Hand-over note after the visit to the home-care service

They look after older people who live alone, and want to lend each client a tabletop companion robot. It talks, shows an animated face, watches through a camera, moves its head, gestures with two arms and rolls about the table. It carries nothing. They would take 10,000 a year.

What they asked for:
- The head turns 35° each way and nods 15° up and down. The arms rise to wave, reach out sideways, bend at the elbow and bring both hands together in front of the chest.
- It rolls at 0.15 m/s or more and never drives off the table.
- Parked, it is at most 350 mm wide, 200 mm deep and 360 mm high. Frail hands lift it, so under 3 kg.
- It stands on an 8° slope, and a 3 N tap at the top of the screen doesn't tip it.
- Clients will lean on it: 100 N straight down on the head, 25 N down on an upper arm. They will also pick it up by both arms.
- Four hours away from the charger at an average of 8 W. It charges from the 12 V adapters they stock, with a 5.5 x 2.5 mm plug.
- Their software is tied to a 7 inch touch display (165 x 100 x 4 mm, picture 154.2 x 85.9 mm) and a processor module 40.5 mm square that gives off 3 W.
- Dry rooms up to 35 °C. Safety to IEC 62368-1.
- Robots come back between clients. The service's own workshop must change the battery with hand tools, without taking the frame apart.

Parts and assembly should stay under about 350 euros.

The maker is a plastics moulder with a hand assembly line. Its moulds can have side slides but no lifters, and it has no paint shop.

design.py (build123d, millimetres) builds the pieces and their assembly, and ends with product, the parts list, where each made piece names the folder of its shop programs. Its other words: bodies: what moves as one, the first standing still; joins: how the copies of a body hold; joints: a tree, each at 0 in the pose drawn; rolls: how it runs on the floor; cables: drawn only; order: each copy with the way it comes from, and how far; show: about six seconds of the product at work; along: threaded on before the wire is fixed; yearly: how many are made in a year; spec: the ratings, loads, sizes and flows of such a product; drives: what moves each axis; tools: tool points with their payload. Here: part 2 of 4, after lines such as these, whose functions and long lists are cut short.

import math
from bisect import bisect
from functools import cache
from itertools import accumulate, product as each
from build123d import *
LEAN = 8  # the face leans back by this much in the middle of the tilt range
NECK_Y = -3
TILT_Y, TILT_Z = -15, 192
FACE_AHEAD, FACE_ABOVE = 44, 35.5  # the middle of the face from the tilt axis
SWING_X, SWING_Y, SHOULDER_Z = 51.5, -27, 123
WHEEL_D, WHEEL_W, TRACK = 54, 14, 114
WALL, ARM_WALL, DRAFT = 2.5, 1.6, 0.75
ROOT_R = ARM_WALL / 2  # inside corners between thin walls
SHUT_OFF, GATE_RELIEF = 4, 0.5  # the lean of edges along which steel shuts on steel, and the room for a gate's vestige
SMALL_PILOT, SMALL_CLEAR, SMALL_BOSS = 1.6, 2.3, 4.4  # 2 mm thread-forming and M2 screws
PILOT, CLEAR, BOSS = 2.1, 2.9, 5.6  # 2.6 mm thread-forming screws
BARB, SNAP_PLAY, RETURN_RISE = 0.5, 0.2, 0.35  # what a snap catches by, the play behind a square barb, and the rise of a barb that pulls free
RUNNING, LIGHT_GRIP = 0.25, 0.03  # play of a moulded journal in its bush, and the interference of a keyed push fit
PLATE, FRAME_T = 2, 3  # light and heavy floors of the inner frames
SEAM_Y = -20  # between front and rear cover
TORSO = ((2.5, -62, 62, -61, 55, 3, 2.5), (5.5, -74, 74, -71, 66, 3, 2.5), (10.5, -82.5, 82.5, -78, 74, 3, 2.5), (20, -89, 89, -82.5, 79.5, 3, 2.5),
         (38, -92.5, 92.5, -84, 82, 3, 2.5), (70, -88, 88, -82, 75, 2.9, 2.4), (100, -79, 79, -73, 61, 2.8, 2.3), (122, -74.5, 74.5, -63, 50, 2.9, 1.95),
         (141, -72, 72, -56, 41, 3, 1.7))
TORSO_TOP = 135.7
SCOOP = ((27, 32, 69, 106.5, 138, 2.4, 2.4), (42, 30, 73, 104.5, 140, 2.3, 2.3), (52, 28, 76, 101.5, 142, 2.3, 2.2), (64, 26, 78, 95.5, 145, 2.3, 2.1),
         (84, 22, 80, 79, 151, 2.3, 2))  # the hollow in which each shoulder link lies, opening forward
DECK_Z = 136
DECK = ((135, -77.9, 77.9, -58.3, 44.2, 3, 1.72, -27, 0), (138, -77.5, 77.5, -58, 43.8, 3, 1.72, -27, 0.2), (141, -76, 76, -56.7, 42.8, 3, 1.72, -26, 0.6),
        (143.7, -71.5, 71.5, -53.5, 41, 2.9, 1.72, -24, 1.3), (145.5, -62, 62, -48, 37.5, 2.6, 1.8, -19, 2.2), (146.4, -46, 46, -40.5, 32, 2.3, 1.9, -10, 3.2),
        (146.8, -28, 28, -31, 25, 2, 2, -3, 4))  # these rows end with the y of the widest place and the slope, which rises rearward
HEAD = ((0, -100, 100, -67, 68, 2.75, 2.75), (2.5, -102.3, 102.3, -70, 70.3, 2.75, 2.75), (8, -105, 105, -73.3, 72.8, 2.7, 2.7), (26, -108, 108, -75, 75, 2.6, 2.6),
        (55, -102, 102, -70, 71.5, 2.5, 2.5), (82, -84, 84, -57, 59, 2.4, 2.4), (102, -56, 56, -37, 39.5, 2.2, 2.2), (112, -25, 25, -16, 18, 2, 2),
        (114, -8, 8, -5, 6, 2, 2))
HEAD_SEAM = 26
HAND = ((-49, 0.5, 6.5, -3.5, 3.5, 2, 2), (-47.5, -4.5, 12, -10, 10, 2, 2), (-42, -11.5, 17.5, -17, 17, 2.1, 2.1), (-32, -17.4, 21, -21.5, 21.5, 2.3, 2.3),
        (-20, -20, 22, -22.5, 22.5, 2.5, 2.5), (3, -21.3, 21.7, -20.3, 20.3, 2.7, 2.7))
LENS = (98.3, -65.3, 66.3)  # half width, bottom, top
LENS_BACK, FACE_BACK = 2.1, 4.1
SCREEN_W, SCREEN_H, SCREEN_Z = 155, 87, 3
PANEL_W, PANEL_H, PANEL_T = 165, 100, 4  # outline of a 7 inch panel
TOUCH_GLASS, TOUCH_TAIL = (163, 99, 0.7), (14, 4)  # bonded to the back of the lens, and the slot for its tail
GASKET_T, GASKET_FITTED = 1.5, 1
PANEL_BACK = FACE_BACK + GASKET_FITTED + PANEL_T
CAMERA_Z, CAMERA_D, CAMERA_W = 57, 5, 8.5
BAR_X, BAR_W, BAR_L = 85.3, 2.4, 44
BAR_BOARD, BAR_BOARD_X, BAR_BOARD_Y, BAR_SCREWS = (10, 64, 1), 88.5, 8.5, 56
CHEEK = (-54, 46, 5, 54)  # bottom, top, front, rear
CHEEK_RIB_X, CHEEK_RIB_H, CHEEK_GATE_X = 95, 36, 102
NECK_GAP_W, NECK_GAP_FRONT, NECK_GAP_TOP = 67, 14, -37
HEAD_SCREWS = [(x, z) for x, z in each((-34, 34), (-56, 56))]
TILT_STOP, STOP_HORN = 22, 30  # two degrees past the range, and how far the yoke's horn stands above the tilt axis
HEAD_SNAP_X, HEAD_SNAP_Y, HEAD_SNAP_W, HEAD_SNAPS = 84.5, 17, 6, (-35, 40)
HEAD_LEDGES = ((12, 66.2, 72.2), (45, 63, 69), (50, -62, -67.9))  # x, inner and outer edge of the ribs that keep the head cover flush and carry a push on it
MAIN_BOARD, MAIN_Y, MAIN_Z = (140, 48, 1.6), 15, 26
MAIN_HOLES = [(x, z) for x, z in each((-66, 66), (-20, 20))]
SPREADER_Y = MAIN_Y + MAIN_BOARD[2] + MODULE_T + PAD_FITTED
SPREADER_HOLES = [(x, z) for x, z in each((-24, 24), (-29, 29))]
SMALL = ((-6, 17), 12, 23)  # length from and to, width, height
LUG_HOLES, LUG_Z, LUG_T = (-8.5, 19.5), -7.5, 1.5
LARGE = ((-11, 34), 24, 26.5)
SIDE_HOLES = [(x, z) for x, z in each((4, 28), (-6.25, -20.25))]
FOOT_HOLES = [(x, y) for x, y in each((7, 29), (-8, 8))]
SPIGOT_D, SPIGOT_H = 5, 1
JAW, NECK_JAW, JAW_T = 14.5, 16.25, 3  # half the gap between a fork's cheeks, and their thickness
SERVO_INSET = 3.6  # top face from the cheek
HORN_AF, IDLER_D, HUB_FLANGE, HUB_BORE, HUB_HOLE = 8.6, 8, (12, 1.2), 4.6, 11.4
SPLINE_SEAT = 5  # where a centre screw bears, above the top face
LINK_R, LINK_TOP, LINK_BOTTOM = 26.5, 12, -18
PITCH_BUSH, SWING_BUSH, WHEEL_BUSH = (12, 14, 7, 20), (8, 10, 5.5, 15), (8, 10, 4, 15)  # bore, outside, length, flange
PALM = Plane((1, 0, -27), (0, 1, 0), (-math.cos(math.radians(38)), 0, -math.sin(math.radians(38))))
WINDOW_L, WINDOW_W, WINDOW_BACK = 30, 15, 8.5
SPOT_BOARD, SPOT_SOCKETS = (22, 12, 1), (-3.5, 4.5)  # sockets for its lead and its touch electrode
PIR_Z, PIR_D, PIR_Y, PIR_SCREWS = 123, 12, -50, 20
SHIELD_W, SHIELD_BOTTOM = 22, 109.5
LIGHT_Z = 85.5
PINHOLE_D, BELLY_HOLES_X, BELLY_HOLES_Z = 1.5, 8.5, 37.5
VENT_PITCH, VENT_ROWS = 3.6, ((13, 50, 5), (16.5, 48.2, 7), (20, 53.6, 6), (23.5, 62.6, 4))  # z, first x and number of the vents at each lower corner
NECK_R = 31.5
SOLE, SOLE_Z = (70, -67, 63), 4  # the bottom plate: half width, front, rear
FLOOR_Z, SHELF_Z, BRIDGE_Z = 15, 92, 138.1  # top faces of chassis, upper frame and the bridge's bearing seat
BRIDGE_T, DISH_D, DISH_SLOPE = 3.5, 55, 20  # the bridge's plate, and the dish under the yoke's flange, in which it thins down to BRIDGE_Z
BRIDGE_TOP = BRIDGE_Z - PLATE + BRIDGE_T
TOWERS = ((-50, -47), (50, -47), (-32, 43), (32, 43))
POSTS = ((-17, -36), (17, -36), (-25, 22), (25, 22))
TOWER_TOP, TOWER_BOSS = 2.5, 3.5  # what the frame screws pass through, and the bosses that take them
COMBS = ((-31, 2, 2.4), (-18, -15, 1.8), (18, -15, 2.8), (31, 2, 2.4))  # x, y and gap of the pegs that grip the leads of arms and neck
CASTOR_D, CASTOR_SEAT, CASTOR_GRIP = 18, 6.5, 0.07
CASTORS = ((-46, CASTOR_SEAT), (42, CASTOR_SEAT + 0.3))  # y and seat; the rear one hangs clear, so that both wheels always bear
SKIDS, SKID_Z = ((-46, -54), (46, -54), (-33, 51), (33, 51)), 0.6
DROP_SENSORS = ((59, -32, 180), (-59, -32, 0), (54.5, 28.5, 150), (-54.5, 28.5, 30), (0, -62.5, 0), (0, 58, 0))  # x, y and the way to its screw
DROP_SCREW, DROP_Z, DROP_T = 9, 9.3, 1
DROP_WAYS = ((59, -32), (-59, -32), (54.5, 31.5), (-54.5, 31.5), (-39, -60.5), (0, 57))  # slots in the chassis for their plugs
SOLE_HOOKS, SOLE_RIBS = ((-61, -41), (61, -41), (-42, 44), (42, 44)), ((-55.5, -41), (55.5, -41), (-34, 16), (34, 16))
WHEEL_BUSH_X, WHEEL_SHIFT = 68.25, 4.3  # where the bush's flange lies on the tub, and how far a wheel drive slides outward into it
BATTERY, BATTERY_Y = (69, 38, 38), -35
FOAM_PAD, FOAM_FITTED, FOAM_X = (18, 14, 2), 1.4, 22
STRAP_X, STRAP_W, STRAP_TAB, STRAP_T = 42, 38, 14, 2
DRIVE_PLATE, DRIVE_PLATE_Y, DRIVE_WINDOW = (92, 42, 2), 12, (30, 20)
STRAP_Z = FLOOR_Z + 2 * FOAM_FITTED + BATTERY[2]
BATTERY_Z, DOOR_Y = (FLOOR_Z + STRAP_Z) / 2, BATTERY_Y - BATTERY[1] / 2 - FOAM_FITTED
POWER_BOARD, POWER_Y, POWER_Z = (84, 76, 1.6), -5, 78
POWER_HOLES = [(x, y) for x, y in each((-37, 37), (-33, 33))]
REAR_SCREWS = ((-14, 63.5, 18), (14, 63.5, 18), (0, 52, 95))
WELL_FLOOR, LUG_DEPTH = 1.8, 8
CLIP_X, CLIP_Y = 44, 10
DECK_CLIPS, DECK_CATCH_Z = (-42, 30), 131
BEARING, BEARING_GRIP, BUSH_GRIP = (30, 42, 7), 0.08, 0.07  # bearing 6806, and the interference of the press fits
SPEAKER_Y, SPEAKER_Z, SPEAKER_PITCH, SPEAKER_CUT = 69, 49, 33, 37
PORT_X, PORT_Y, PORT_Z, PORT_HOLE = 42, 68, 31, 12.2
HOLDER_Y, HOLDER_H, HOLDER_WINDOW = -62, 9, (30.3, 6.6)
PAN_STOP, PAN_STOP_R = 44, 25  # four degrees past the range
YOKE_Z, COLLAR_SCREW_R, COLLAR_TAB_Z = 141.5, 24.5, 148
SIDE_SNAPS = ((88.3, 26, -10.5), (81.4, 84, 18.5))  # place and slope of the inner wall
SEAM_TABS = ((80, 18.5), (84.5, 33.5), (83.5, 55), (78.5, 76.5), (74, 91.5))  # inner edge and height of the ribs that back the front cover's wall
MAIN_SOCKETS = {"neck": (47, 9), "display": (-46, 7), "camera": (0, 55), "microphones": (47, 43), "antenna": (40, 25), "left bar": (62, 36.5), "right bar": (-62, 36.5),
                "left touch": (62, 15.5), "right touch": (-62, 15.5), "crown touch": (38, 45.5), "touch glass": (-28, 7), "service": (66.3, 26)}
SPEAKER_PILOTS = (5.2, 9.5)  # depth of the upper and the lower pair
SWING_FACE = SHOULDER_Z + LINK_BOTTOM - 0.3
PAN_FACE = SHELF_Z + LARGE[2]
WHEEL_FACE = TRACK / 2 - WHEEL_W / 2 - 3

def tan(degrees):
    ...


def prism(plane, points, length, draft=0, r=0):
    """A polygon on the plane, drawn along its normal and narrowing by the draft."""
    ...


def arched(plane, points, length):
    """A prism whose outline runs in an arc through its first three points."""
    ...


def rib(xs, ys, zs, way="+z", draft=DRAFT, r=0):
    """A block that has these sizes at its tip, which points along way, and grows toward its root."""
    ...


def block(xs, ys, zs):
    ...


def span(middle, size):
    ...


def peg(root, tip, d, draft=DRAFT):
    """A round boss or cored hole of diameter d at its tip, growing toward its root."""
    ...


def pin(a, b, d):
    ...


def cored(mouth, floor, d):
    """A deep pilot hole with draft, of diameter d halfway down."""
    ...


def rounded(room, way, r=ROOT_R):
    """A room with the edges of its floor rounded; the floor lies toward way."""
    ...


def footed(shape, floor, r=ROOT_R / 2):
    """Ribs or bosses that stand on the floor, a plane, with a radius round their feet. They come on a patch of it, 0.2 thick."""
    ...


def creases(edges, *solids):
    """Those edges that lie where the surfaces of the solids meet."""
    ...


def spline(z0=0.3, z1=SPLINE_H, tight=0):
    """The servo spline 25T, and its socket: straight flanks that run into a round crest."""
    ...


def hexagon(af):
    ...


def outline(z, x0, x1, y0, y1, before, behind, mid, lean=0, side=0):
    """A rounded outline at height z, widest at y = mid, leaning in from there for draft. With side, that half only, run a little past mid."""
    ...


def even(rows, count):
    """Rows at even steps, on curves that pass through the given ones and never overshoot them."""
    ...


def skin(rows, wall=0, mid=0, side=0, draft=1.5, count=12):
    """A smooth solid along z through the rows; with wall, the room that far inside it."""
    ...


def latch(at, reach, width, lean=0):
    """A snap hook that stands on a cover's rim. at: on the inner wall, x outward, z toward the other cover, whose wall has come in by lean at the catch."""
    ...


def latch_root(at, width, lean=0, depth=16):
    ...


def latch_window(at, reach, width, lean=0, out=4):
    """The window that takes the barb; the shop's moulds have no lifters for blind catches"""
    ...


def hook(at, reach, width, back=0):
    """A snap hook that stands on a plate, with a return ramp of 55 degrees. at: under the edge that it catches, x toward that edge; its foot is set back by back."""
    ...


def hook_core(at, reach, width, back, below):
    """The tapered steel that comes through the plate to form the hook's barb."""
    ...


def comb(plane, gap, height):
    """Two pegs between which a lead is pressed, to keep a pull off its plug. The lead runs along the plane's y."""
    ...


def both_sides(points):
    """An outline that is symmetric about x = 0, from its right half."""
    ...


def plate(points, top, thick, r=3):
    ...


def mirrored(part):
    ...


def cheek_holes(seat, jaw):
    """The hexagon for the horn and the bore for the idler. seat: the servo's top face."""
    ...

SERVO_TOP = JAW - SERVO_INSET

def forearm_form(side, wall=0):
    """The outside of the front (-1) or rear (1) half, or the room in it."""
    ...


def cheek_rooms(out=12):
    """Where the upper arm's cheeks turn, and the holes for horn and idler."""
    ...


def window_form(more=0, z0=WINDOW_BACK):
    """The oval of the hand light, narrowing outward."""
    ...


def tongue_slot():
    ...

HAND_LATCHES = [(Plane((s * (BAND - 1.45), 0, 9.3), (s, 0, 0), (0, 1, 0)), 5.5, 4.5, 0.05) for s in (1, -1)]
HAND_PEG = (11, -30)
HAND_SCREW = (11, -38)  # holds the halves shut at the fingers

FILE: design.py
@cache
def forearm_half(side):
    (z0, z1), width, height = SMALL
    way, far, (x, z), (u, v) = "-y" if side > 0 else "+y", side * 25, HAND_PEG, HAND_SCREW
    with BuildPart() as half:
        add(forearm_form(side))
        split(bisect_by=Plane((0, 0, 0), z_dir=(0, side, 0)))
        with BuildPart(mode=Mode.SUBTRACT):
            add(forearm_form(side, ARM_WALL))
            with BuildPart(mode=Mode.SUBTRACT):  # the elbow servo's cradle
                add([rib(span(0.5, 0.9), (far, side * 2), (-21, 9), way, 0.55), rib((-2.5, 12.6), (far, side * 2), span(-14.6, 0.9), way, 0.55)])
                add(rib((SERVO_TOP - height - 0.03, SERVO_TOP + 0.03), (0, side * width / 2), (-z1 - 0.03, -z0 + 0.03), "+y" if side > 0 else "-y"), mode=Mode.SUBTRACT)
            for s in (1, -1):  # slots for the light's window and board
                holder = rib((far, side * 0.5), span(s * 11, 2.2), (WINDOW_BACK - 2.6, WINDOW_BACK + 3.2), "-x" if side > 0 else "+x")
                slot = rib((0, side * (SPOT_BOARD[1] / 2 + 0.15)), span(0, SPOT_BOARD[0] + 0.3), (WINDOW_BACK - SPOT_BOARD[2] - 0.2, WINDOW_BACK + 1.53), "+x" if side > 0 else "-x")
                add(PALM * (holder - slot), mode=Mode.SUBTRACT)
            add(peg((x, far, z), (x, 0, z), 4.4), mode=Mode.SUBTRACT)
            add(peg((u, far, v), (u, 0, v), SMALL_BOSS + (2.8 if side > 0 else 0)), mode=Mode.SUBTRACT)  # the screw's boss, or the tube round its well
            if side < 0:
                add([latch_root(at, w, lean) for at, _, w, lean in HAND_LATCHES], mode=Mode.SUBTRACT)
        add([*cheek_rooms(), window_form(0.12)], mode=Mode.SUBTRACT)
        if side < 0:
            add(tongue_slot(), mode=Mode.SUBTRACT)
            add([*(latch(*snap) for snap in HAND_LATCHES), peg((x, 0, z), (x, 4, z), 2.34, 0.52)])
            add(cored((u, 0, v), (u, -6, v), SMALL_PILOT), mode=Mode.SUBTRACT)
        else:
            add([*(latch_window(*snap) for snap in HAND_LATCHES), peg((x, 0, z), (x, 11, z), 2.2, 0.52)], mode=Mode.SUBTRACT)
            add([peg((u, 30, v), (u, WELL_FLOOR, v), SMALL_BOSS), pin((u, -1, v), (u, 3, v), SMALL_CLEAR)], mode=Mode.SUBTRACT)
    return half.part


def make_left_front_forearm():
    return forearm_half(-1)


def make_left_rear_forearm():
    return forearm_half(1)


def make_right_front_forearm():
    return mirrored(forearm_half(-1))


def make_right_rear_forearm():
    return mirrored(forearm_half(1))


def window_room(wall, r=0):
    """The hollow of the hand window, with this radius under its dome."""
    room = PALM.to_local_coords(skin(HAND, wall + r, 0, 0, 0, 11) & window_form(-wall * 0.75 - r, WINDOW_BACK - 1)).solid()
    return room.offset_3d([], r, kind=Kind.ARC) if r else room


def make_hand_window():
    """The light in the palm; z points out of the hand."""
    with BuildPart() as window:
        add(PALM.to_local_coords(skin(HAND, 0, 0, 0, 0, 11) & window_form()))
        add(block(span(0, SPOT_BOARD[1]), span(0, SPOT_BOARD[0]), (WINDOW_BACK, WINDOW_BACK + 1.5)))
        add(window_room(ARM_WALL, ROOT_R), mode=Mode.SUBTRACT)
    return window.part


# ---------------------------------------------------------------- body covers, in the robot's own frame

FORWARD = Plane((0, 0, 0), (1, 0, 0), (0, -1, 0))
SPEAKER_HOLES = [(x, SPEAKER_Z + z) for x, z in each((-SPEAKER_PITCH / 2, SPEAKER_PITCH / 2), repeat=2)]
GRILLE = [(4.6 * (i + j / 2), SPEAKER_Z + 4 * j) for i, j in each(range(-3, 4), repeat=2) if abs(i + j) < 4]
BODY_LATCHES = [(Plane((s * x, SEAM_Y, z), (s * math.cos(math.radians(slope)), 0, math.sin(math.radians(slope))), (0, 1, 0)), 6, 7, 0.2)
                for (x, z, slope), s in each(SIDE_SNAPS, (1, -1))]


def shield(wall=0):
    """The shallow recess round the presence sensor."""
    r, floor = SHIELD_W / 2 + wall, Plane((0, -64 + wall * 1.03, SHIELD_BOTTOM), z_dir=(0, -1, tan(14)))
    return rib((-r, r), (-75, -50), (SHIELD_BOTTOM - wall, 160), "+y", 3, r - 2).split(floor)


def scoops(wall=0):
    scoop = FORWARD * skin(SCOOP, -wall, None, 0, 0, 7)
    return scoop, scoop.mirror(Plane.YZ)


def torso_form(side, wall=0):
    """The outside of the front (-1) or rear (1) cover, or the room in it."""
    form = skin(TORSO, wall, SEAM_Y, side, count=16)
    if side > 0:
        return form
    left, right = scoops(wall)
    return form - left - right - shield(wall)


def above_torso(side, lower=0, lean=0.6):
    return Plane((0, SEAM_Y, TORSO_TOP - lower), (1, 0, 0), (0, side * tan(lean), 1)) * block((-150, 150), (-150, 150), (0, 80))


def sole_form(gap, z0, z1):
    half, front, rear = SOLE
    return Solid.extrude(Face(outline(z0, -half - gap, half + gap, front - gap, rear + gap, 3.1, 2.6, SEAM_Y, tan(3))), (0, 0, z1 - z0))


def link_rooms(side, gap=0.8):
    """Where the shoulder links turn. The front cover slides on over them."""
    r, low, edges = LINK_R + gap, LINK_BOTTOM - gap, []
    for s in (1, -1):
        edges += [Edge.make_line((0, 0, low - 5), (s * (r - 9.8), 0, low - 5)), Edge.make_line((s * (r - 9.8), 0, low - 5), (s * (r - 9.1), 0, low)),
                  Edge.make_three_point_arc((s * (r - 9.1), 0, low), (s * (r - 2.7), 0, low + 8.4), (s * r, 0, 0)),
                  Edge.make_three_point_arc((s * r, 0, 0), (s * (r - 0.45), 0, 6), (s * (r - 2), 0, 15)), Edge.make_line((s * (r - 2), 0, 15), (0, 0, 15))]
    half = Face(Wire([*edges[:5], Edge.make_line((0, 0, 15), (0, 0, low - 5))]))
    if side > 0:
        room = Solid.revolve(half, 180, Axis.Z)
    else:
        room = Solid.revolve(half, -180, Axis.Z) + Solid.make_loft([Wire(edges), Pos(0, 16, 0) * Wire(edges).scale(1.04)], True)
    return [Pos(s * SWING_X, SWING_Y, SHOULDER_Z) * room for s in (1, -1)]


def link_lands(more=0):
    """Behind each link the rear cover's wall ends square, before it thins out"""
    corners = [(-20.5, 112.6), (-11.5, 119.4), (-8.2, 129), (-8.2, 140), (-20.5, 140)]
    return [arched(Plane.YZ.offset(s * 65), [(y + more, z - more) for y, z in corners], s * 15) for s in (1, -1)]


def pir_hole():
    return peg((0, -70, PIR_Z), (0, -55, PIR_Z), PIR_D)


def light_dimple():
    """Leaves a wall thin enough for the chest light to glow through."""
    return Plane((0, -75, LIGHT_Z), z_dir=(0, -1, tan(16))) * peg((0, 0, -1), (0, 0, 2), 13, 45)


def pinholes():
    """Two in the belly, and a field of vents at each lower corner."""
    places = [(BELLY_HOLES_X, BELLY_HOLES_Z), *((x + k * VENT_PITCH, z) for z, x, count in VENT_ROWS for k in range(count))]
    return [pin((s * x, -90, z), (s * x, -50, z), PINHOLE_D) for (x, z), s in each(places, (1, -1))]


def make_front_cover():
    with BuildPart() as cover:
        add(torso_form(-1))
        split(bisect_by=Plane((0, SEAM_Y, 0), z_dir=(0, -1, 0)))
        with BuildPart(mode=Mode.SUBTRACT):
            add(torso_form(-1, WALL))
            add([peg((x, -66, PIR_Z), (x, PIR_Y, PIR_Z), SMALL_BOSS) for x in span(0, PIR_SCREWS)], mode=Mode.SUBTRACT)
            add([latch_root(at, width, lean, 60) for at, _, width, lean in BODY_LATCHES], mode=Mode.SUBTRACT)
        add([above_torso(-1), sole_form(0.2, 0, 9), *link_rooms(-1), pir_hole()], mode=Mode.SUBTRACT)
        for scoop in scoops(WALL):
            fillet(creases(cover.edges(), scoop, skin(TORSO, WALL, SEAM_Y, -1, count=16)), WALL / 2)
        add([pin((x, PIR_Y, PIR_Z), (x, PIR_Y - 8, PIR_Z), SMALL_PILOT) for x in span(0, PIR_SCREWS)], mode=Mode.SUBTRACT)
        add([light_dimple(), *pinholes()], mode=Mode.SUBTRACT)
        add([latch(*snap) for snap in BODY_LATCHES])
    return cover.part


def body_windows():
    return [block(span(at.origin.X * 1.02, 9), (SEAM_Y + reach - SNAP_PLAY, SEAM_Y + reach + 2.3), span(at.origin.Z, width + 0.8)) for at, reach, width, _ in BODY_LATCHES]


def rear_wells():
    """Screw wells, and the recesses for charge socket and button"""
    return [*(peg((x, 90, z), (x, y + WELL_FLOOR, z), BOSS) for x, y, z in REAR_SCREWS), *(peg((x, 90, PORT_Z), (x, PORT_Y, PORT_Z), 19, 3) for x in (-PORT_X, PORT_X))]


def grille():
    return [peg((x, 84, z), (x, 72, z), 2.8) for x, z in GRILLE]


def clip_windows():
    return [block(span(x, 6.4), (CLIP_Y - SNAP_PLAY, CLIP_Y + 4.5), (SHELF_Z - 1, SHELF_Z + 4)) for x in (-CLIP_X, CLIP_X)]


def seam_tabs():
    """They reach under the front cover's wall, so that a grip on the flanks can't push its hooks out of their windows."""
    return [rib((s * x, s * 95), (SEAM_Y - 5, 50), span(z, 1.1), "-y", 0.55) for (x, z), s in each(SEAM_TABS, (1, -1))]


def make_rear_cover():
    """Carries loudspeaker, charge socket and button"""
    with BuildPart() as cover:
        add(torso_form(1))
        split(bisect_by=Plane((0, SEAM_Y, 0), z_dir=(0, 1, 0)))
        with BuildPart(mode=Mode.SUBTRACT) as room:
            add(torso_form(1, WALL))
            add(peg((0, 90, SPEAKER_Z), (0, SPEAKER_Y, SPEAKER_Z), SPEAKER_CUT + 4.6) - peg((0, SPEAKER_Y, SPEAKER_Z), (0, 91, SPEAKER_Z), SPEAKER_CUT + 0.2), mode=Mode.SUBTRACT)
            fillet([edge for edge in room.edges(Select.NEW) if edge.geom_type == GeomType.BSPLINE], WALL / 4)
            with BuildPart(mode=Mode.SUBTRACT):
                add([peg((x, 90, z), (x, y, z), BOSS + 3.4) for x, y, z in REAR_SCREWS])
                add([peg((x, 90, PORT_Z), (x, PORT_Y - 2, PORT_Z), 22.6, 3) for x in (-PORT_X, PORT_X)])
                add([peg((x, 90, z), (x, SPEAKER_Y - 1.2, z), BOSS + 0.4) for x, z in SPEAKER_HOLES])
                add([rib(span(x, 11), (CLIP_Y - 3, CLIP_Y + 52), (SHELF_Z + 0.5, SHELF_Z + 1.7), "-y", 0.6) for x in (-CLIP_X, CLIP_X)])
                add(seam_tabs())
        front_room = skin(TORSO, WALL + 0.1, SEAM_Y, -1, count=16)
        add([tab & block((-99, 99), (-99, SEAM_Y), (0, 150)) & front_room for tab in seam_tabs()])
        add([above_torso(1), sole_form(0.2, 0, 9), *link_rooms(1), *link_lands(), *body_windows(), *rear_wells(), *grille(), *clip_windows()], mode=Mode.SUBTRACT)
        add([pin((x, y - 1, z), (x, y + 2, z), CLEAR) for x, y, z in REAR_SCREWS], mode=Mode.SUBTRACT)
        add([cored((x, SPEAKER_Y - 2, z), (x, SPEAKER_Y + SPEAKER_PILOTS[z < SPEAKER_Z], z), PILOT) for x, z in SPEAKER_HOLES], mode=Mode.SUBTRACT)
        add(pin((PORT_X, PORT_Y - 3, PORT_Z), (PORT_X, PORT_Y, PORT_Z), PORT_HOLE), mode=Mode.SUBTRACT)
        add(pin((-PORT_X, PORT_Y - 3, PORT_Z), (-PORT_X, PORT_Y, PORT_Z), PORT_HOLE) & block((-60, 0), (0, 90), span(PORT_Z, 11.2)), mode=Mode.SUBTRACT)
    return cover.part


@cache
def deck_form(wall=0):
    rows, wires = even(DECK, 15), []
    for k, (z, _, half, front, rear, before, behind, mid, slope) in enumerate(rows):
        a, b = rows[max(k - 1, 0)], rows[min(k + 1, len(rows) - 1)]
        turn = math.atan2(a[2] - b[2], b[0] - a[0])
        inset, drop = wall * math.cos(turn), wall * math.sin(turn)
        wires.append(Pos(0, 0, z - drop) * Rot(slope, 0, 0) * outline(0, inset - half, half - inset, front + inset, rear - inset, before, behind, mid))
    return Solid.make_loft(wires)


def neck_hole():
    return peg((0, NECK_Y, 152), (0, NECK_Y, 139), 2 * NECK_R + 1.2)


def deck_windows():
    return [block(span(0, 6.4), span(y + math.copysign(0.8, y), 3), (DECK_CATCH_Z - SNAP_PLAY, DECK_CATCH_Z + 3)) for y in DECK_CLIPS]


def make_chest_deck():
    with BuildPart() as deck:
        add(deck_form())
        split(bisect_by=Plane.XY.offset(DECK_Z))
        with BuildPart(mode=Mode.SUBTRACT):
            add(deck_form(WALL))
            add([rib(span(0, 11), (y + math.copysign(0.15, y), y + math.copysign(1.35, y)), (DECK_CATCH_Z - 2.5, 150), "-z") for y in DECK_CLIPS], mode=Mode.SUBTRACT)
            add([rib(span(s * x, 1.1), span(y, 7), (BRIDGE_TOP, 150), "-z") for (x, y), s in each(((36, -32), (35.5, -6)), (1, -1))], mode=Mode.SUBTRACT)
        add([rib(span(0, 11), (y + math.copysign(0.15, y), y + math.copysign(1.35, y)), (DECK_CATCH_Z - 2.5, DECK_Z), "-z") for y in DECK_CLIPS])
        add([neck_hole(), *deck_windows()], mode=Mode.SUBTRACT)
    return deck.part


DROPS = [Pos(x, y, 0) * Rot(0, 0, turn) for x, y, turn in DROP_SENSORS]
SOLE_HOOK = (FLOOR_Z - SOLE_Z - WALL + 0.02, 6, 0.3)  # reach, width and set-back
SOLE_LATCHES = [Plane((x, y, SOLE_Z + WALL), (math.copysign(1, x), 0, 0), (0, 0, 1)) for x, y in SOLE_HOOKS]


def skid_hollows(more=0):
    return [peg((x, y, FLOOR_Z), (x, y, SKID_Z + 2 - more), 4 + 2 * more) for x, y in SKIDS]


def make_bottom_plate():
    """Closes the underside round wheels, castors and drop sensors"""
    top = SOLE_Z + WALL
    with BuildPart() as sole:
        add([peg((x, y, SOLE_Z), (x, y, SKID_Z), 8, 10) for x, y in SKIDS])  # they catch the robot if it rocks over a corner
        fillet(sole.faces().group_by(Axis.Z)[0].edges(), 1.5)
        add([sole_form(0, SOLE_Z, top), *(peg((x, y, top), (x, y, FLOOR_Z - FRAME_T), 7) for x, y in SKIDS)])
        add(skid_hollows(), mode=Mode.SUBTRACT)
        split(bisect_by=Plane((0, SOLE[1] + GATE_RELIEF, 0), z_dir=(0, 1, 0)))  # a flat for the gate
        add([hook(at, *SOLE_HOOK) for at in SOLE_LATCHES])
        add([rib(span(x, 1.2), span(y, 6), (top, FLOOR_Z - FRAME_T)) for x, y in SOLE_RIBS])
        with BuildSketch(Plane.XY.offset(SOLE_Z)):
            with Locations([(s * (TRACK / 2 + 10), 0) for s in (1, -1)]):
                RectangleRounded(WHEEL_W + 23, 39, 3)
            with Locations([(0, y) for y, _ in CASTORS]):
                Circle(11.4)
            with Locations(DROPS):
                RectangleRounded(7.4, 4.4, 0.5)
            with Locations((-SOLE[0], -30)):  # pry notch
                RectangleRounded(5, 10, 1)
        extrude(amount=WALL, mode=Mode.SUBTRACT)
        add([hook_core(at, *SOLE_HOOK, WALL + 1) for at in SOLE_LATCHES], mode=Mode.SUBTRACT)
    return sole.part


# ---------------------------------------------------------------- the frames inside the body

CHASSIS_EDGE, TUB_INSIDE, TUB_H = [(44, -66), (71, -46), (71, 31), (32, 62)], [(43.2, -63.7), (68.7, -44.8), (68.7, 29.9), (31.2, 59.7)], 46
TOWER_D = 9
STRAP_TOWERS = [(x, BATTERY_Y, STRAP_Z, 7.6) for x in (-STRAP_X, STRAP_X)]
FRAME_TOWERS = [(x, y, BRIDGE_Z - PLATE, 7.6) for x, y in POSTS]
WHEEL_SCREWS = [(s * (WHEEL_FACE + z), y) for (y, z), s in each(SIDE_HOLES, (1, -1))]
PAN_SCREWS = [(x, NECK_Y + y) for y, x in FOOT_HOLES]


def tower_hollows(towers, floor):
    return [peg((x, y, floor - FRAME_T - 1), (x, y, top - 7), d - 2.8) for x, y, top, d in towers]


def pillars(towers, floor):
    """Pillars, each with a pilot hole at its top."""
    with BuildPart() as posts:
        add([peg((x, y, floor), (x, y, top), d) for x, y, top, d in towers])
        add([cored((x, y, top), (x, y, top - 8), PILOT) for x, y, top, _ in towers], mode=Mode.SUBTRACT)
    return posts.part


def lug(x, y, z, floor):
    return rib(span(x, 5.4), (y - LUG_DEPTH, y - 0.08), (floor, z + 3))


def lug_holes(screws):
    return [pin((x, y + 1, z), (x, y - LUG_DEPTH - 0.5, z), PILOT) for x, y, z in screws]


def chassis_hollows():
    """The frame screws go up through the four towers, so that the whole upper body lifts off."""
    low = FLOOR_Z - FRAME_T - 1
    return [*tower_hollows(STRAP_TOWERS, FLOOR_Z), *(peg((x, y, low), (x, y, SHELF_Z - FRAME_T - TOWER_TOP), TOWER_D - 2.6) for x, y in TOWERS),
            *(peg((x, DOOR_Y + LUG_DEPTH / 2, low), (x, DOOR_Y + LUG_DEPTH / 2, BATTERY_Z - 3), 3.6) for x in (-STRAP_X - 1, STRAP_X + 1))]


def door_pilots(reach=1):
    return [pin((x, DOOR_Y - reach, BATTERY_Z), (x, DOOR_Y + LUG_DEPTH + 0.5, BATTERY_Z), PILOT) for x in (-STRAP_X, STRAP_X)]


def axle_seat(side, reach=5):
    return pin((side * (WHEEL_BUSH_X - 1), 0, WHEEL_D / 2), (side * (WHEEL_BUSH_X + reach), 0, WHEEL_D / 2), WHEEL_BUSH[1] - BUSH_GRIP)


def make_chassis():
    """The tub that holds battery, wheel drives, castors and drop sensors."""
    low, (length, width, _) = FLOOR_Z - FRAME_T, BATTERY
    with BuildPart() as chassis:
        add(plate(CHASSIS_EDGE, FLOOR_Z, FRAME_T, 6))
        with BuildPart():  # the tub's wall, low at the rear and open in front of the battery
            add(prism(Plane.XY.offset(FLOOR_Z), both_sides(CHASSIS_EDGE), TUB_H, 0.6, 6))
            add(rounded(prism(Plane((0, 0, FLOOR_Z + TUB_H), (1, 0, 0), (0, 0, -1)), both_sides([(x, -y) for x, y in TUB_INSIDE]), TUB_H, 0.6, 4), (0, 0, -1), WALL / 2), mode=Mode.SUBTRACT)
            add(prism(Plane.YZ.offset(-80), [(16, FLOOR_Z + TUB_H + 1), (38, FLOOR_Z + 5), (70, FLOOR_Z + 5), (70, FLOOR_Z + TUB_H + 1)], 160), mode=Mode.SUBTRACT)
            add([block((-20, 20), (40, 70), (0, 90)), rib(span(0, 98), (-80, -57), (FLOOR_Z - 1, FLOOR_Z + TUB_H + 1), "-z")], mode=Mode.SUBTRACT)
        add([pillars(STRAP_TOWERS, FLOOR_Z), *(peg((x, y, FLOOR_Z), (x, y, SHELF_Z - FRAME_T), TOWER_D) for x, y in TOWERS), *(lug(*at, low) for at in REAR_SCREWS[:2])])
        add([rib((s * (STRAP_X - 2.7), s * (STRAP_X + 5)), (DOOR_Y + 0.1, DOOR_Y + LUG_DEPTH), (FLOOR_Z, BATTERY_Z + 3), draft=0.55) for s in (1, -1)])  # lugs for the front strap
        add([rib(span(s * (length / 2 + 1.1), 1.4), span(BATTERY_Y, 24), (FLOOR_Z, FLOOR_Z + 16)) for s in (1, -1)])  # the battery's cradle
        add([rib(span(s * 23, 18), span(BATTERY_Y + width / 2 + 0.8, 1.4), (FLOOR_Z, FLOOR_Z + 16)) for s in (1, -1)])
        add([rib(span(s * 12, 1.4), (-14, 37), (FLOOR_Z, FLOOR_Z + 6)) for s in (1, -1)])
        add([rib((-x, x), span(y, 1.4), (low, low - 4), "-z") for x, y in ((44, -29), (36, 37))])
        add([at * peg((DROP_SCREW, 0, low), (DROP_SCREW, 0, DROP_Z + DROP_T), SMALL_BOSS) for at in DROPS])
        add([axle_seat(1), axle_seat(-1), *(at * pin((DROP_SCREW, 0, DROP_Z), (DROP_SCREW, 0, FLOOR_Z), SMALL_PILOT) for at in DROPS)], mode=Mode.SUBTRACT)
        add([footed(peg((0, y, low), (0, y, z), CASTOR_D + 4), -Plane.XY.offset(low), 1) for y, z in CASTORS])
        add([*chassis_hollows(), *lug_holes(REAR_SCREWS[:2]), *door_pilots()], mode=Mode.SUBTRACT)
        add([pin((x, y, SHELF_Z - 8), (x, y, SHELF_Z), CLEAR) for x, y in TOWERS], mode=Mode.SUBTRACT)
        for y, z in CASTORS:
            add([pin((0, y, 0), (0, y, FLOOR_Z), CASTOR_D - CASTOR_GRIP), peg((0, y, z), (0, y, z + 0.5), CASTOR_D - CASTOR_GRIP, 45)], mode=Mode.SUBTRACT)
        with BuildSketch(Plane.XY.offset(low)):
            with GridLocations(TRACK - WHEEL_SHIFT + 1, 0, 2, 1):
                RectangleRounded(WHEEL_W + WHEEL_SHIFT + 2, 52, 3)
            with Locations(WHEEL_SCREWS):
                Circle(SMALL_CLEAR / 2)
            with Locations([(x - math.copysign(1.25, x), y) for x, y in SOLE_HOOKS]):
                Rectangle(2.5, 6.6)
            with Locations(DROP_WAYS):
                RectangleRounded(6.4, 4, 1)
        extrude(amount=FRAME_T, mode=Mode.SUBTRACT)
    return chassis.part


def holder_window():
    return block(span(0, HOLDER_WINDOW[0]), (HOLDER_Y - 1, HOLDER_Y + 3), span(LIGHT_Z, HOLDER_WINDOW[1]))


def plug_reliefs(more=0):
    """The shelf is thinner over the swing servos' sockets, so that their plugs go straight in."""
    low = SHELF_Z - FRAME_T
    return [block((s * (SWING_X - 15 - more), s * (SWING_X + 15)), span(SWING_Y + 9.5, 9 + 2 * more), (low - 1, low + 1 + more)) for s in (1, -1)]


def standoff_hollows():
    return [peg((x, POWER_Y + y, SHELF_Z + 1), (x, POWER_Y + y, POWER_Z + 7), 2.8) for x, y in POWER_HOLES]


def make_upper_frame():
    """The shelf for the pan and swing servos, with the power board under it."""
    low, ((y0, y1), width, _) = SHELF_Z - FRAME_T, SMALL
    lugs = [(s * SWING_X, SWING_Y + y) for s, y in each((1, -1), LUG_HOLES)]
    with BuildPart() as frame:
        add(plate([(19, HOLDER_Y + 0.5), (23, -53), (56, -53), (62, -40), (62, 6), (38, 50)], SHELF_Z, FRAME_T, 2))
        add([pillars(FRAME_TOWERS, SHELF_Z), lug(*REAR_SCREWS[2], low), rib(span(0, 86), span(POSTS[0][1] + 2, 1.6), (SHELF_Z, SHELF_Z + 7))])
        add([peg((x, y, SHELF_Z), (x, y, SWING_FACE + LUG_Z), SMALL_BOSS) for x, y in lugs])
        add([peg((x, y, SHELF_Z), (x, y, SHELF_Z + TOWER_BOSS), BOSS) for x, y in TOWERS])
        add([post for x, y, gap in COMBS for post in comb(Plane((x, y, SHELF_Z)), gap, 6)])
        add([cored((x, y, SHELF_Z + TOWER_BOSS), (x, y, low), PILOT) for x, y in TOWERS], mode=Mode.SUBTRACT)
        add([peg((x, POWER_Y + y, low), (x, POWER_Y + y, POWER_Z), BOSS) for x, y in POWER_HOLES])
        add([rib(span(0, 2 * x), span(y, 1.4), (low, low - 5), "-z") for x, y in ((44, -46), (26, 38))] + [rib(span(x, 1.4), (-4, 24), (low, low - 5), "-z") for x in (-46, 46)])
        add((rib(span(0, HOLDER_WINDOW[0] + 6), (HOLDER_Y - 1, HOLDER_Y + 1.9), (LIGHT_Z - 8.5, low + 1), "-z") + rib(span(0, HOLDER_WINDOW[0] + 6), (HOLDER_Y - 1, HOLDER_Y + 1.9), (low + 1, LIGHT_Z + 8.5)))
            & block((-20, 20), (HOLDER_Y, 0), (0, 200)))
        add([prism(Plane.YZ.offset(x - 3), [(CLIP_Y, SHELF_Z), (CLIP_Y + 4, SHELF_Z), (CLIP_Y + 0.6, SHELF_Z + 1.7), (CLIP_Y, SHELF_Z + 1.7)], 6) for x in (-CLIP_X, CLIP_X)])
        add([*tower_hollows(FRAME_TOWERS, SHELF_Z), *lug_holes(REAR_SCREWS[2:]), holder_window(), *plug_reliefs()], mode=Mode.SUBTRACT)
        add([cored((x, y, SHELF_Z + 6), (x, y, low), SMALL_PILOT) for x, y in lugs], mode=Mode.SUBTRACT)
        add([*standoff_hollows(), *(cored((x, POWER_Y + y, POWER_Z), (x, POWER_Y + y, POWER_Z + 7.2), PILOT) for x, y in POWER_HOLES)], mode=Mode.SUBTRACT)
        with BuildSketch(Plane.XY.offset(low)):
            with Locations([(s * SWING_X, SWING_Y + (y0 + y1) / 2) for s in (1, -1)]):
                RectangleRounded(width + 0.3, y1 - y0 + 0.3, 1)
            with Locations(PAN_SCREWS):
                Circle(SMALL_CLEAR / 2)
            with Locations((0, NECK_Y)):
                Circle(SPIGOT_D / 2 + 0.1)
            with Locations((0, NECK_Y + 18)):  # ways for the leads
                RectangleRounded(22, 9, 2)
            with Locations((0, -26)):
                RectangleRounded(40, 8, 2)
            with Locations((-31, -12), (31, -12)):
                RectangleRounded(14, 18, 3)
        extrude(amount=FRAME_T, mode=Mode.SUBTRACT)
    return frame.part


SEAT_Z, PAN_POST = BRIDGE_Z - BEARING[2], 6


def deck_noses():
    return [prism(Plane.YZ.offset(-4), [(y + math.copysign(1, y) * u, z) for u, z in ((-1.6, DECK_CATCH_Z), (0.65, DECK_CATCH_Z), (0.65, DECK_CATCH_Z + 0.6), (-0.1, DECK_CATCH_Z + 2.6),
                                                                                     (-0.2, BRIDGE_Z), (-1.8, BRIDGE_Z))], 8)
            & rib(span(0, 6), (-50, 50), (DECK_CATCH_Z, BRIDGE_Z), "-z") for y in DECK_CLIPS]

def make_bridge():
    """Holds the neck bearing and the upper pivots of both shoulder links, and keeps the links on their splines when the robot is lifted by its arms."""
    low, (_, outer, _), (front, rear) = BRIDGE_Z - PLATE, BEARING, DECK_CLIPS
    edge = [(22, front + 0.2), (57, -38), (63, -27), (57, -16), (38, 1), (31, 28), (10, rear - 0.2)]
    with BuildPart() as bridge:
        add(plate(edge, BRIDGE_Z, PLATE))
        add(peg((0, NECK_Y, low), (0, NECK_Y, SEAT_Z - 1.8), outer + 4))
        fillet(bridge.faces().filter_by(Plane.XY).sort_by(Axis.Z)[1].inner_wires().edges(), PLATE / 2)
        with BuildPart():  # the plate's full thickness, less the dish and the seats of its screws
            add(prism(Plane.XY.offset(BRIDGE_Z), both_sides(edge), BRIDGE_T - PLATE, DRAFT, 3))
            add(peg((0, NECK_Y, BRIDGE_TOP), (0, NECK_Y, BRIDGE_Z), DISH_D, 90 - DISH_SLOPE), mode=Mode.SUBTRACT)
            add([peg((x, y, BRIDGE_TOP), (x, y, BRIDGE_Z), BOSS) for x, y in POSTS], mode=Mode.SUBTRACT)
        for x, y in POSTS:  # a rib from the bearing's seat to each post
            way = Vector(x, y - NECK_Y)
            add(Plane((0, NECK_Y, 0), way, (0, 0, 1)) * rib((outer / 2 + 1, way.length - 4.2), span(0, 1.4), (low, low - 5), "-z"))
        for x, y, _, d in FRAME_TOWERS[::3]:  # two sockets take the tops of their pillars, and so bring the bearings over the servos
            add(peg((x, y, low), (x, y, low - 2.5), d + 3.2))
            add([peg((x, y, low - 6), (x, y, low), d + RUNNING), peg((x, y, low - 2.5), (x, y, low - 2), d + RUNNING, 45)], mode=Mode.SUBTRACT)
        add([peg((x, SWING_Y, BRIDGE_Z), (x, SWING_Y, low + SWING_BUSH[2] - 1), SWING_BUSH[1] + 3.6) for x in (-SWING_X, SWING_X)])
        add([*deck_noses(), rib(span(0, PAN_POST), (NECK_Y + PAN_STOP_R, NECK_Y + PAN_STOP_R + 3.2), (BRIDGE_Z, YOKE_Z))])
        add([pin((0, NECK_Y, SEAT_Z), (0, NECK_Y, BRIDGE_Z), outer - BEARING_GRIP), peg((0, NECK_Y, BRIDGE_Z), (0, NECK_Y, BRIDGE_Z - 0.5), outer - BEARING_GRIP, 45),
             pin((0, NECK_Y, 120), (0, NECK_Y, BRIDGE_Z), outer - 3.6)], mode=Mode.SUBTRACT)
        for x in (-SWING_X, SWING_X):
            add([pin((x, SWING_Y, low), (x, SWING_Y, 145), SWING_BUSH[1] - BUSH_GRIP), peg((x, SWING_Y, low), (x, SWING_Y, low + 0.5), SWING_BUSH[1] - BUSH_GRIP, 45)], mode=Mode.SUBTRACT)
        add([pin((x, y, low), (x, y, BRIDGE_Z), CLEAR) for x, y in POSTS], mode=Mode.SUBTRACT)
    return bridge.part


def holder_legs():
    return rib((-20, 20), span(0, HOLDER_WINDOW[1] - 1.9), (-4.4, HOLDER_H), draft=3)


def make_light_holder():
    """Shrouds the chest light and clips into the upper frame; z points forward. Its squeeze clips spring from the shroud's front edge, 10 from their barbs."""
    (length, width, thick), edge, root = SPOT_BOARD, HOLDER_WINDOW[0] / 2, HOLDER_H - 1.4
    with BuildPart() as holder:
        add(prism(Plane.XY, both_sides([(length / 2 + 1.5, -width / 2 - 1.5), (length / 2 + 1.5, width / 2 + 1.5)]), HOLDER_H, DRAFT, 1.5))
        profile = [(length / 2, 0), (length / 2, HOLDER_H), (edge - 0.3, HOLDER_H), (edge - 0.15, -2.3), (edge + BARB, -2.3), (edge + BARB, -2.7), (edge - 0.4, -4.4), (edge - 1.3, -4.4),
                   (edge - 1.45, root), (length / 2 + 1.65, root), (length / 2 + 1.55, 0)]
        add([prism(Plane.XZ.offset(-4), [(s * x, z) for x, z in profile], 8) & holder_legs() for s in (1, -1)])
        add(rib(span(0, length - 1.8), span(0, width - 1.2), (0, HOLDER_H), r=1), mode=Mode.SUBTRACT)
        add(block(span(0, length + 0.2), span(0, width + 0.2), (0, thick + 0.15)), mode=Mode.SUBTRACT)
    return holder.part


def make_speaker_box():
    """Closes the loudspeaker's back; z points away from it."""
    with BuildPart() as box:
        with BuildSketch():
            RectangleRounded(SPEAKER_PITCH + 8.4, SPEAKER_PITCH + 8.4, 4)
        extrude(amount=ARM_WALL)
        add(peg((0, 0, 0), (0, 0, 21), SPEAKER_CUT + 2.8))
        fillet(box.faces().sort_by(Axis.Z)[-1].edges(), ARM_WALL + ROOT_R)
        fillet(box.faces().filter_by(Plane.XY).sort_by(Axis.Z)[1].inner_wires().edges(), ROOT_R / 2)  # small enough for the screws' heads
        add(rounded(peg((0, 0, 0), (0, 0, 21 - ARM_WALL), SPEAKER_CUT - 0.4), (0, 0, 1)), mode=Mode.SUBTRACT)
        with BuildSketch():
            with GridLocations(SPEAKER_PITCH, SPEAKER_PITCH, 2, 2):
                Circle(CLEAR / 2)
        extrude(amount=ARM_WALL, mode=Mode.SUBTRACT)
        add(pin((0, 15, 15), (0, 15, 22), 3), mode=Mode.SUBTRACT)  # the lead's hole, sealed with a dab of glue
    return box.part


def make_battery_strap():
    """One roofs the battery's bay; the other shuts its front, and comes off to change the pack."""
    with BuildPart() as strap:
        with BuildSketch() as blank:
            Rectangle(2 * STRAP_X + 11, STRAP_TAB)
            Rectangle(BATTERY[0], STRAP_W)
            fillet(blank.vertices(), 2)
            with GridLocations(2 * STRAP_X, 0, 2, 1):
                Circle(1.5, mode=Mode.SUBTRACT)
        extrude(amount=STRAP_T)
    return strap.part


def make_drive_plate():
    """Ties the two wheel servos in line."""
    with BuildPart() as tie:
        with BuildSketch():
            RectangleRounded(*DRIVE_PLATE[:2], 3)
            RectangleRounded(*DRIVE_WINDOW, 3, mode=Mode.SUBTRACT)
            with Locations([(x, y - DRIVE_PLATE_Y) for x, y in WHEEL_SCREWS]):
                Circle(1.2, mode=Mode.SUBTRACT)
        extrude(amount=DRIVE_PLATE[2])
    return tie.part


def make_battery_pad():
    with BuildPart() as pad:
        with BuildSketch():
            RectangleRounded(*FOAM_PAD[:2], 2)
        extrude(amount=FOAM_PAD[2])
    return pad.part


# ---------------------------------------------------------------- wheels and neck, on their servo's seat

WHEEL_Z, RIM_D, TYRE_BORE = TRACK / 2 - WHEEL_W / 2 - WHEEL_FACE, 46, 44.8


def bead(r):
    """The groove round the rim, or the tyre's bead that lies in it, from the inner side outward."""
    middle = WHEEL_Z + WHEEL_W / 2
    return [(r, WHEEL_Z), (r - 0.1, middle - 1.3), (r - 0.9, middle - 1), (r - 0.9, middle + 1), (r - 0.1, middle + 1.3), (r, WHEEL_Z + WHEEL_W)]


def make_wheel_hub():
    """Sits on the spline of a wheel servo, and its hollow axle runs in a bush in the tub's wall"""
    top, web, shoulder = WHEEL_Z + WHEEL_W, SPLINE_SEAT - 2, WHEEL_BUSH_X - WHEEL_FACE - 1.3
    with BuildPart() as hub:
        with BuildSketch(Plane.XZ):
            Polygon((0, WHEEL_Z), *bead(RIM_D / 2), (0, top), align=None)
        revolve(axis=Axis.Z)
        chamfer(hub.faces().sort_by(Axis.Z)[-1].edges(), 0.5)
        with BuildPart(mode=Mode.SUBTRACT):
            add(rounded(peg((0, 0, top), (0, 0, SPLINE_SEAT), RIM_D - 5), (0, 0, -1), 1))
            add([Rot(0, 0, a) * rib((3, RIM_D / 2), span(0, 1.2), (web, top - 3)) for a in range(0, 360, 60)], mode=Mode.SUBTRACT)
        add([pin((0, 0, 0.3), (0, 0, WHEEL_Z), 8.6), peg((0, 0, web), (0, 0, shoulder), 9), peg((0, 0, shoulder), (0, 0, shoulder + WHEEL_BUSH[2]), WHEEL_BUSH[0] - RUNNING, 0.55)])
        chamfer(hub.faces().sort_by(Axis.Z)[-1].edges(), 0.4)
        add([spline(), pin((0, 0, 0), (0, 0, top), SMALL_CLEAR), peg((0, 0, shoulder + 5), (0, 0, SPLINE_SEAT), HUB_BORE, 0.55)], mode=Mode.SUBTRACT)
    return hub.part


def make_tyre():
    """Stretched onto the hub, where its bead drops into the groove"""
    top, r = WHEEL_Z + WHEEL_W, WHEEL_D / 2
    with BuildPart() as tyre:
        with BuildSketch(Plane.XZ):
            with BuildLine():
                Polyline((r - 1.2, WHEEL_Z), *bead(TYRE_BORE / 2), (r - 1.2, top))
                ThreePointArc((r - 1.2, WHEEL_Z), (r, WHEEL_Z + WHEEL_W / 2), (r - 1.2, top))
            make_face()
        revolve(axis=Axis.Z)
    return tyre.part


PAN_SEAT = Plane((0, 0, PAN_FACE), (0, 1, 0), (0, 0, 1))
TILT_HORN = Plane((NECK_JAW - SERVO_INSET, TILT_Y - NECK_Y, TILT_Z), (0, 0, 1), (1, 0, 0))
JOURNAL_Z, STIRRUP_W, STIRRUP_Z = SEAT_Z + 0.4, 13, PAN_FACE + SERVO_INSET + JAW_T - 0.4


def yoke_bore(more=0):
    """The neck leads pass through it with their plugs on, and out at both sides of the stirrup."""
    waist = BEARING[0] - 5.2 + more
    tip = waist - 2 * (JOURNAL_Z - STIRRUP_Z + more) * tan(SHUT_OFF)
    return peg((0, 0, YOKE_Z + 1), (0, 0, JOURNAL_Z), waist) + peg((0, 0, JOURNAL_Z), (0, 0, STIRRUP_Z - more), tip, SHUT_OFF)


def upright(horned):
    """The outline of the yoke's uprights, drawn across it. The left one has a horn for the tilt stops."""
    y, across = TILT_Y - NECK_Y, Plane.YZ.offset(-30)
    top = [(y + 11, TILT_Z), (y + 4.5, TILT_Z + STOP_HORN), (y - 0.5, TILT_Z + STOP_HORN)] if horned else [(y + 6.9, TILT_Z + 1)]
    side = prism(across, [(y - 7.6, YOKE_Z), (y + 16, YOKE_Z), *top, (y - 6.95, TILT_Z)], 60)
    return side if horned else side + pin((-30, y, TILT_Z), (30, y, TILT_Z), 14)


def make_neck_yoke():
    """Origin on the pan axis, at the table's height. The bearing alone carries it: its stirrup slides on the pan servo's horn, 0.4 under the flange."""
    low, y, bore = YOKE_Z - PLATE, TILT_Y - NECK_Y, BEARING[0]
    with BuildPart() as yoke:
        add([pin((0, 0, low), (0, 0, YOKE_Z), 2 * (NECK_R - WALL) - 1), pin((0, 0, BRIDGE_Z), (0, 0, low), bore + 3), pin((0, 0, JOURNAL_Z), (0, 0, BRIDGE_Z), bore + BEARING_GRIP)])
        chamfer(yoke.faces().sort_by(Axis.Z)[0].edges(), 0.5)
        sweep = tan(PAN_STOP + math.degrees(PAN_POST / 2 / PAN_STOP_R))  # the notch whose ends meet the bridge's post
        add(prism(Plane.XY.offset(low), [(0, 0), (40 * sweep, 40), (-40 * sweep, 40)], PLATE) - pin((0, 0, low), (0, 0, YOKE_Z), 2 * PAN_STOP_R - 1.6), mode=Mode.SUBTRACT)
        add(peg((0, 0, JOURNAL_Z), (0, 0, STIRRUP_Z - JAW_T), bore - 1.4) & rib(span(0, STIRRUP_W), (-20, 20), (JOURNAL_Z, STIRRUP_Z - JAW_T), "-z"))
        for s, height in ((1, STOP_HORN), (-1, 7)):
            add(rib(span(s * (NECK_JAW + JAW_T / 2), JAW_T - 0.05 - 2 * height * tan(0.6)), (-30, 30), (YOKE_Z, TILT_Z + height), draft=0.6) & upright(s > 0))
            add(prism(Plane.XZ.offset(-y - 1), [(s * (NECK_JAW + 2), YOKE_Z), (s * 25, YOKE_Z), (s * (NECK_JAW + 2), TILT_Z - 10)], 2) & rib((-30, 30), span(y, 1), (YOKE_Z, TILT_Z - 10), draft=0.6))
            add(peg((s * COLLAR_SCREW_R, 0, YOKE_Z), (s * COLLAR_SCREW_R, 0, COLLAR_TAB_Z), BOSS))
            add(pin((s * COLLAR_SCREW_R, 0, low), (s * COLLAR_SCREW_R, 0, COLLAR_TAB_Z), PILOT + 0.1), mode=Mode.SUBTRACT)
        add([yoke_bore(), PAN_SEAT * prism(Plane.XY, hexagon(HORN_AF + 0.02), SERVO_INSET + JAW_T), *cheek_holes(TILT_HORN, NECK_JAW)], mode=Mode.SUBTRACT)
    return yoke.part


COLLAR_Z, COLLAR_MID, COLLAR_SLOPE = 140.8, 174.5, 17


def make_neck_collar():
    inside, top = 2 * (NECK_R - WALL), COLLAR_TAB_Z + PLATE
    with BuildPart() as collar:
        add(Solid.make_cone(NECK_R, NECK_R - 50 * tan(0.6), 50, Plane.XY.offset(COLLAR_Z)))
        split(bisect_by=Plane((0, 0, COLLAR_MID), z_dir=(0, tan(COLLAR_SLOPE), -1)))
        with BuildPart(mode=Mode.SUBTRACT):
            add([peg((0, 0, z), (0, 0, top - 1), inside, 0.6) for z in (COLLAR_Z - 1, 195)])
            add([rib((s * (COLLAR_SCREW_R - 3.4), s * 35), span(0, 9), (COLLAR_TAB_Z, top), draft=0, r=2) for s in (1, -1)], mode=Mode.SUBTRACT)
        add([pin((x, 0, COLLAR_TAB_Z), (x, 0, top), CLEAR) for x in (-COLLAR_SCREW_R, COLLAR_SCREW_R)], mode=Mode.SUBTRACT)
    return collar.part


# ---------------------------------------------------------------- head: origin in the middle of the face, y rearward

BACKWARD = Plane((0, 0, 0), (-1, 0, 0), (0, 1, 0))
TILT_SEAT = Plane((NECK_JAW - SERVO_INSET, FACE_AHEAD, -FACE_ABOVE), (0, 0, 1), (1, 0, 0))
TILT_SCREWS = [(TILT_SEAT.origin.X + z, x - FACE_ABOVE) for x, z in SIDE_HOLES]
PLATFORM_Y = FACE_AHEAD - LARGE[1] / 2
HEAD_LATCHES = [Plane((s * HEAD_SNAP_X, FACE_BACK, z), (s, 0, 0), (0, 1, 0)) for s, z in each((1, -1), HEAD_SNAPS)]
BAR_HOLES = [(s * BAR_BOARD_X, SCREEN_Z + t * BAR_SCREWS / 2) for s, t in each((1, -1), (1, -1))]


def head_form(wall=0):
    return BACKWARD * skin(HEAD, wall, 0, 0, 0, 22)


def lens_outline(y, gap=0):
    half, bottom, top = LENS
    return BACKWARD * outline(y, -half - gap, half + gap, bottom - gap, top + gap, 2.75, 2.75, 0)


def cheek_form(side, gap=0):
    """The patch of the head's side that a cheek plate takes."""
    bottom, top, front, rear = CHEEK
    corners = [(front - gap, bottom + 2 - gap), (HEAD_SEAM, bottom - gap), (rear + gap, bottom + 3 - gap), (rear + gap, top - 3 + gap), (HEAD_SEAM, top + gap), (front - gap, top - 2 + gap)]
    return prism(Plane((side * 85, 0, 0), (0, side, 0), (side, 0, 0)).offset(-25), [(side * y, z) for y, z in corners], 55, 0, 12 + gap)


def neck_gap(more=0, lean=DRAFT):
    """The arch through which the neck enters"""
    front = NECK_GAP_FRONT - more - 1
    width = NECK_GAP_W + 2 * more - 2 * (HEAD_SEAM - front) * (tan(lean) - tan(DRAFT))
    return (rib(span(0, width), (front, 135), (-100, NECK_GAP_TOP + more), "-y", lean, 10)
            & rib(span(0, NECK_GAP_W + 6 + 2 * more), (NECK_GAP_FRONT - more, 160), (-100, 0), draft=0, r=14))


def make_face_lens():
    with BuildPart() as lens:
        add(Solid.make_loft([lens_outline(0, -0.7), lens_outline(0.7), lens_outline(LENS_BACK)], True))
        split(bisect_by=Plane.XY.offset(LENS[1] + GATE_RELIEF))  # a flat for the gate, behind the bevel at the chin
    return lens.part


def lens_seat():
    return Solid.extrude(Face(lens_outline(-1, 0.25)), (0, LENS_BACK + 1, 0))


def gate_reliefs(more=0):
    """Room in the frame's ledges for the vestiges of the cheeks' gates"""
    return [block((s * 98, s * (CHEEK_GATE_X + 0.9 + more)), (CHEEK[2] - 0.15 - GATE_RELIEF - more, CHEEK[2]), span(0, 5 + 2 * more)) for s in (1, -1)]


def make_head_frame():
    """The black rim of the face, with the mask behind the lens."""
    reach = HEAD_SNAP_Y - FACE_BACK
    with BuildPart() as frame:
        add(head_form())
        split(bisect_by=Plane((0, HEAD_SEAM - 0.05, 0), z_dir=(0, -1, 0)))
        with BuildPart(mode=Mode.SUBTRACT):
            add(rounded(head_form(WALL).split(Plane((0, FACE_BACK, 0), z_dir=(0, 1, 0))), (0, -1, 0), WALL / 2))
            add([rib(span(s * x, 1.3), (FACE_BACK - 1, HEAD_SEAM - 0.05), (z, 1.3 * z), "+y") for (x, z, _), s in each(HEAD_LEDGES, (1, -1))], mode=Mode.SUBTRACT)
            add([rib((x, math.copysign(90, x)), (FACE_BACK - 1, PANEL_BACK - 0.4), span(z, 1.3), "+y") for x, z in HEAD_SCREWS], mode=Mode.SUBTRACT)  # ties from the bosses to the rim
        add([lens_seat(), neck_gap(0, SHUT_OFF), cheek_form(1, 0.15), cheek_form(-1, 0.15), *gate_reliefs()], mode=Mode.SUBTRACT)
        with BuildPart():
            add([peg((x, FACE_BACK, z), (x, PANEL_BACK, z), BOSS) for x, z in HEAD_SCREWS])
            add([peg((x, FACE_BACK, z), (x, BAR_BOARD_Y, z), SMALL_BOSS) for x, z in BAR_HOLES])
            add([rib(span(s * 20, 10), (FACE_BACK, PANEL_BACK - 1), span(t * (PANEL_H / 2 + 0.8), 1.2), "+y") for s, t in each((1, -1), (1, -1))])
            add(rib(span(0, CAMERA_W + 2.6), (FACE_BACK, FACE_BACK + 2.8), span(CAMERA_Z, CAMERA_W + 2.6), "+y") - block(span(0, CAMERA_W + 0.2), (0, 9), span(CAMERA_Z, CAMERA_W + 0.2)))
            add([footed(rib(span(s * CHEEK_RIB_X, 1.2), (FACE_BACK, HEAD_SEAM - 2), span(0, CHEEK_RIB_H), "+y"), BACKWARD.offset(FACE_BACK), ROOT_R) for s in (1, -1)])
            add([rib(span(s * x, 1.2), (HEAD_SEAM - 0.05, HEAD_SEAM + 3.5), (z + math.copysign(0.1, z), edge), "+y") for (x, z, edge), s in each(HEAD_LEDGES, (1, -1))])
            add([hook(at, reach, HEAD_SNAP_W) for at in HEAD_LATCHES] + [at * rib((-1.7, BARB + 0.3), span(0, HEAD_SNAP_W + 3), (0, reach - 2.75)) for at in HEAD_LATCHES])
        with BuildSketch(Plane.XZ.offset(-FACE_BACK)):
            with Locations((0, SCREEN_Z)):
                RectangleRounded(SCREEN_W, SCREEN_H, 1)
                with GridLocations(2 * BAR_X, 0, 2, 1):
                    SlotOverall(BAR_L + 0.2, BAR_W + 0.2, rotation=90)
            with Locations((0, CAMERA_Z)):
                Circle(CAMERA_D / 2)
            with Locations((MAIN_SOCKETS["display"][0], -(TOUCH_GLASS[1] + TOUCH_TAIL[1]) / 2)):
                RectangleRounded(*TOUCH_TAIL, 1)
        extrude(amount=3, mode=Mode.SUBTRACT)
        add(block(span(0, TOUCH_GLASS[0] + 0.6), (0, LENS_BACK + TOUCH_GLASS[2] + 0.1), span(0, TOUCH_GLASS[1] + 0.6)), mode=Mode.SUBTRACT)
        add([pin((x, FACE_BACK - 0.9, z), (x, PANEL_BACK, z), PILOT) for x, z in HEAD_SCREWS], mode=Mode.SUBTRACT)
        add([pin((x, FACE_BACK - 0.7, z), (x, BAR_BOARD_Y, z), SMALL_PILOT) for x, z in BAR_HOLES], mode=Mode.SUBTRACT)
    return frame.part


def make_display_gasket():
    """Keeps dust from between lens and display, and bears on the display's bezel only"""
    with BuildPart() as gasket:
        with BuildSketch():
            RectangleRounded(PANEL_W, PANEL_H, 3)
            with Locations((0, SCREEN_Z)):
                RectangleRounded(SCREEN_W + 1, SCREEN_H + 1, 1, mode=Mode.SUBTRACT)
        extrude(amount=GASKET_T)
    return gasket.part


def make_light_guide():
    """One bar beside the screen; z points into the head."""
    with BuildPart() as guide:
        with BuildSketch():
            SlotOverall(BAR_L, BAR_W, rotation=90)
        extrude(amount=LENS_BACK - FACE_BACK + 0.1)
        add(block(span(0, 4.6), span(0, BAR_L + 4), (0, 1.4)))
        add([rib(span(0, 4), span(s * (BAR_L / 2 + 0.9), 1.6), (1.4, BAR_BOARD_Y - FACE_BACK)) for s in (1, -1)])
    return guide.part


CHASSIS_BACK = PANEL_BACK + FRAME_T
HEAD_BOSSES = [*((x, MAIN_Y, MAIN_Z + z) for x, z in MAIN_HOLES), *((x, SPREADER_Y, MAIN_Z + z) for x, z in SPREADER_HOLES)]


def platform_hollow():
    return rib(span(0, 26), (PANEL_BACK - 1, PLATFORM_Y - PLATE), (-35, -4), "+y", r=2)


def tilt_stop(angle, root, tip):
    """A web whose end lies flat on the yoke's left upright when the head is tilted forward by this angle. root and tip: from and to in z."""
    web = prism(Plane.YZ, [(CHASSIS_BACK, root[0]), (CHASSIS_BACK, root[1]), (PLATFORM_Y + 3, tip[1]), (PLATFORM_Y + 3, tip[0])], 30)
    web &= rib(span(NECK_JAW + JAW_T / 2, 2.1), (CHASSIS_BACK, PLATFORM_Y + 3), (-70, 0), "+y", 0.55)
    yoke = Pos(0, FACE_AHEAD, -FACE_ABOVE) * Rot(LEAN - angle, 0, 0) * Pos(0, NECK_Y - TILT_Y, -TILT_Z)
    return web - yoke * upright(True)
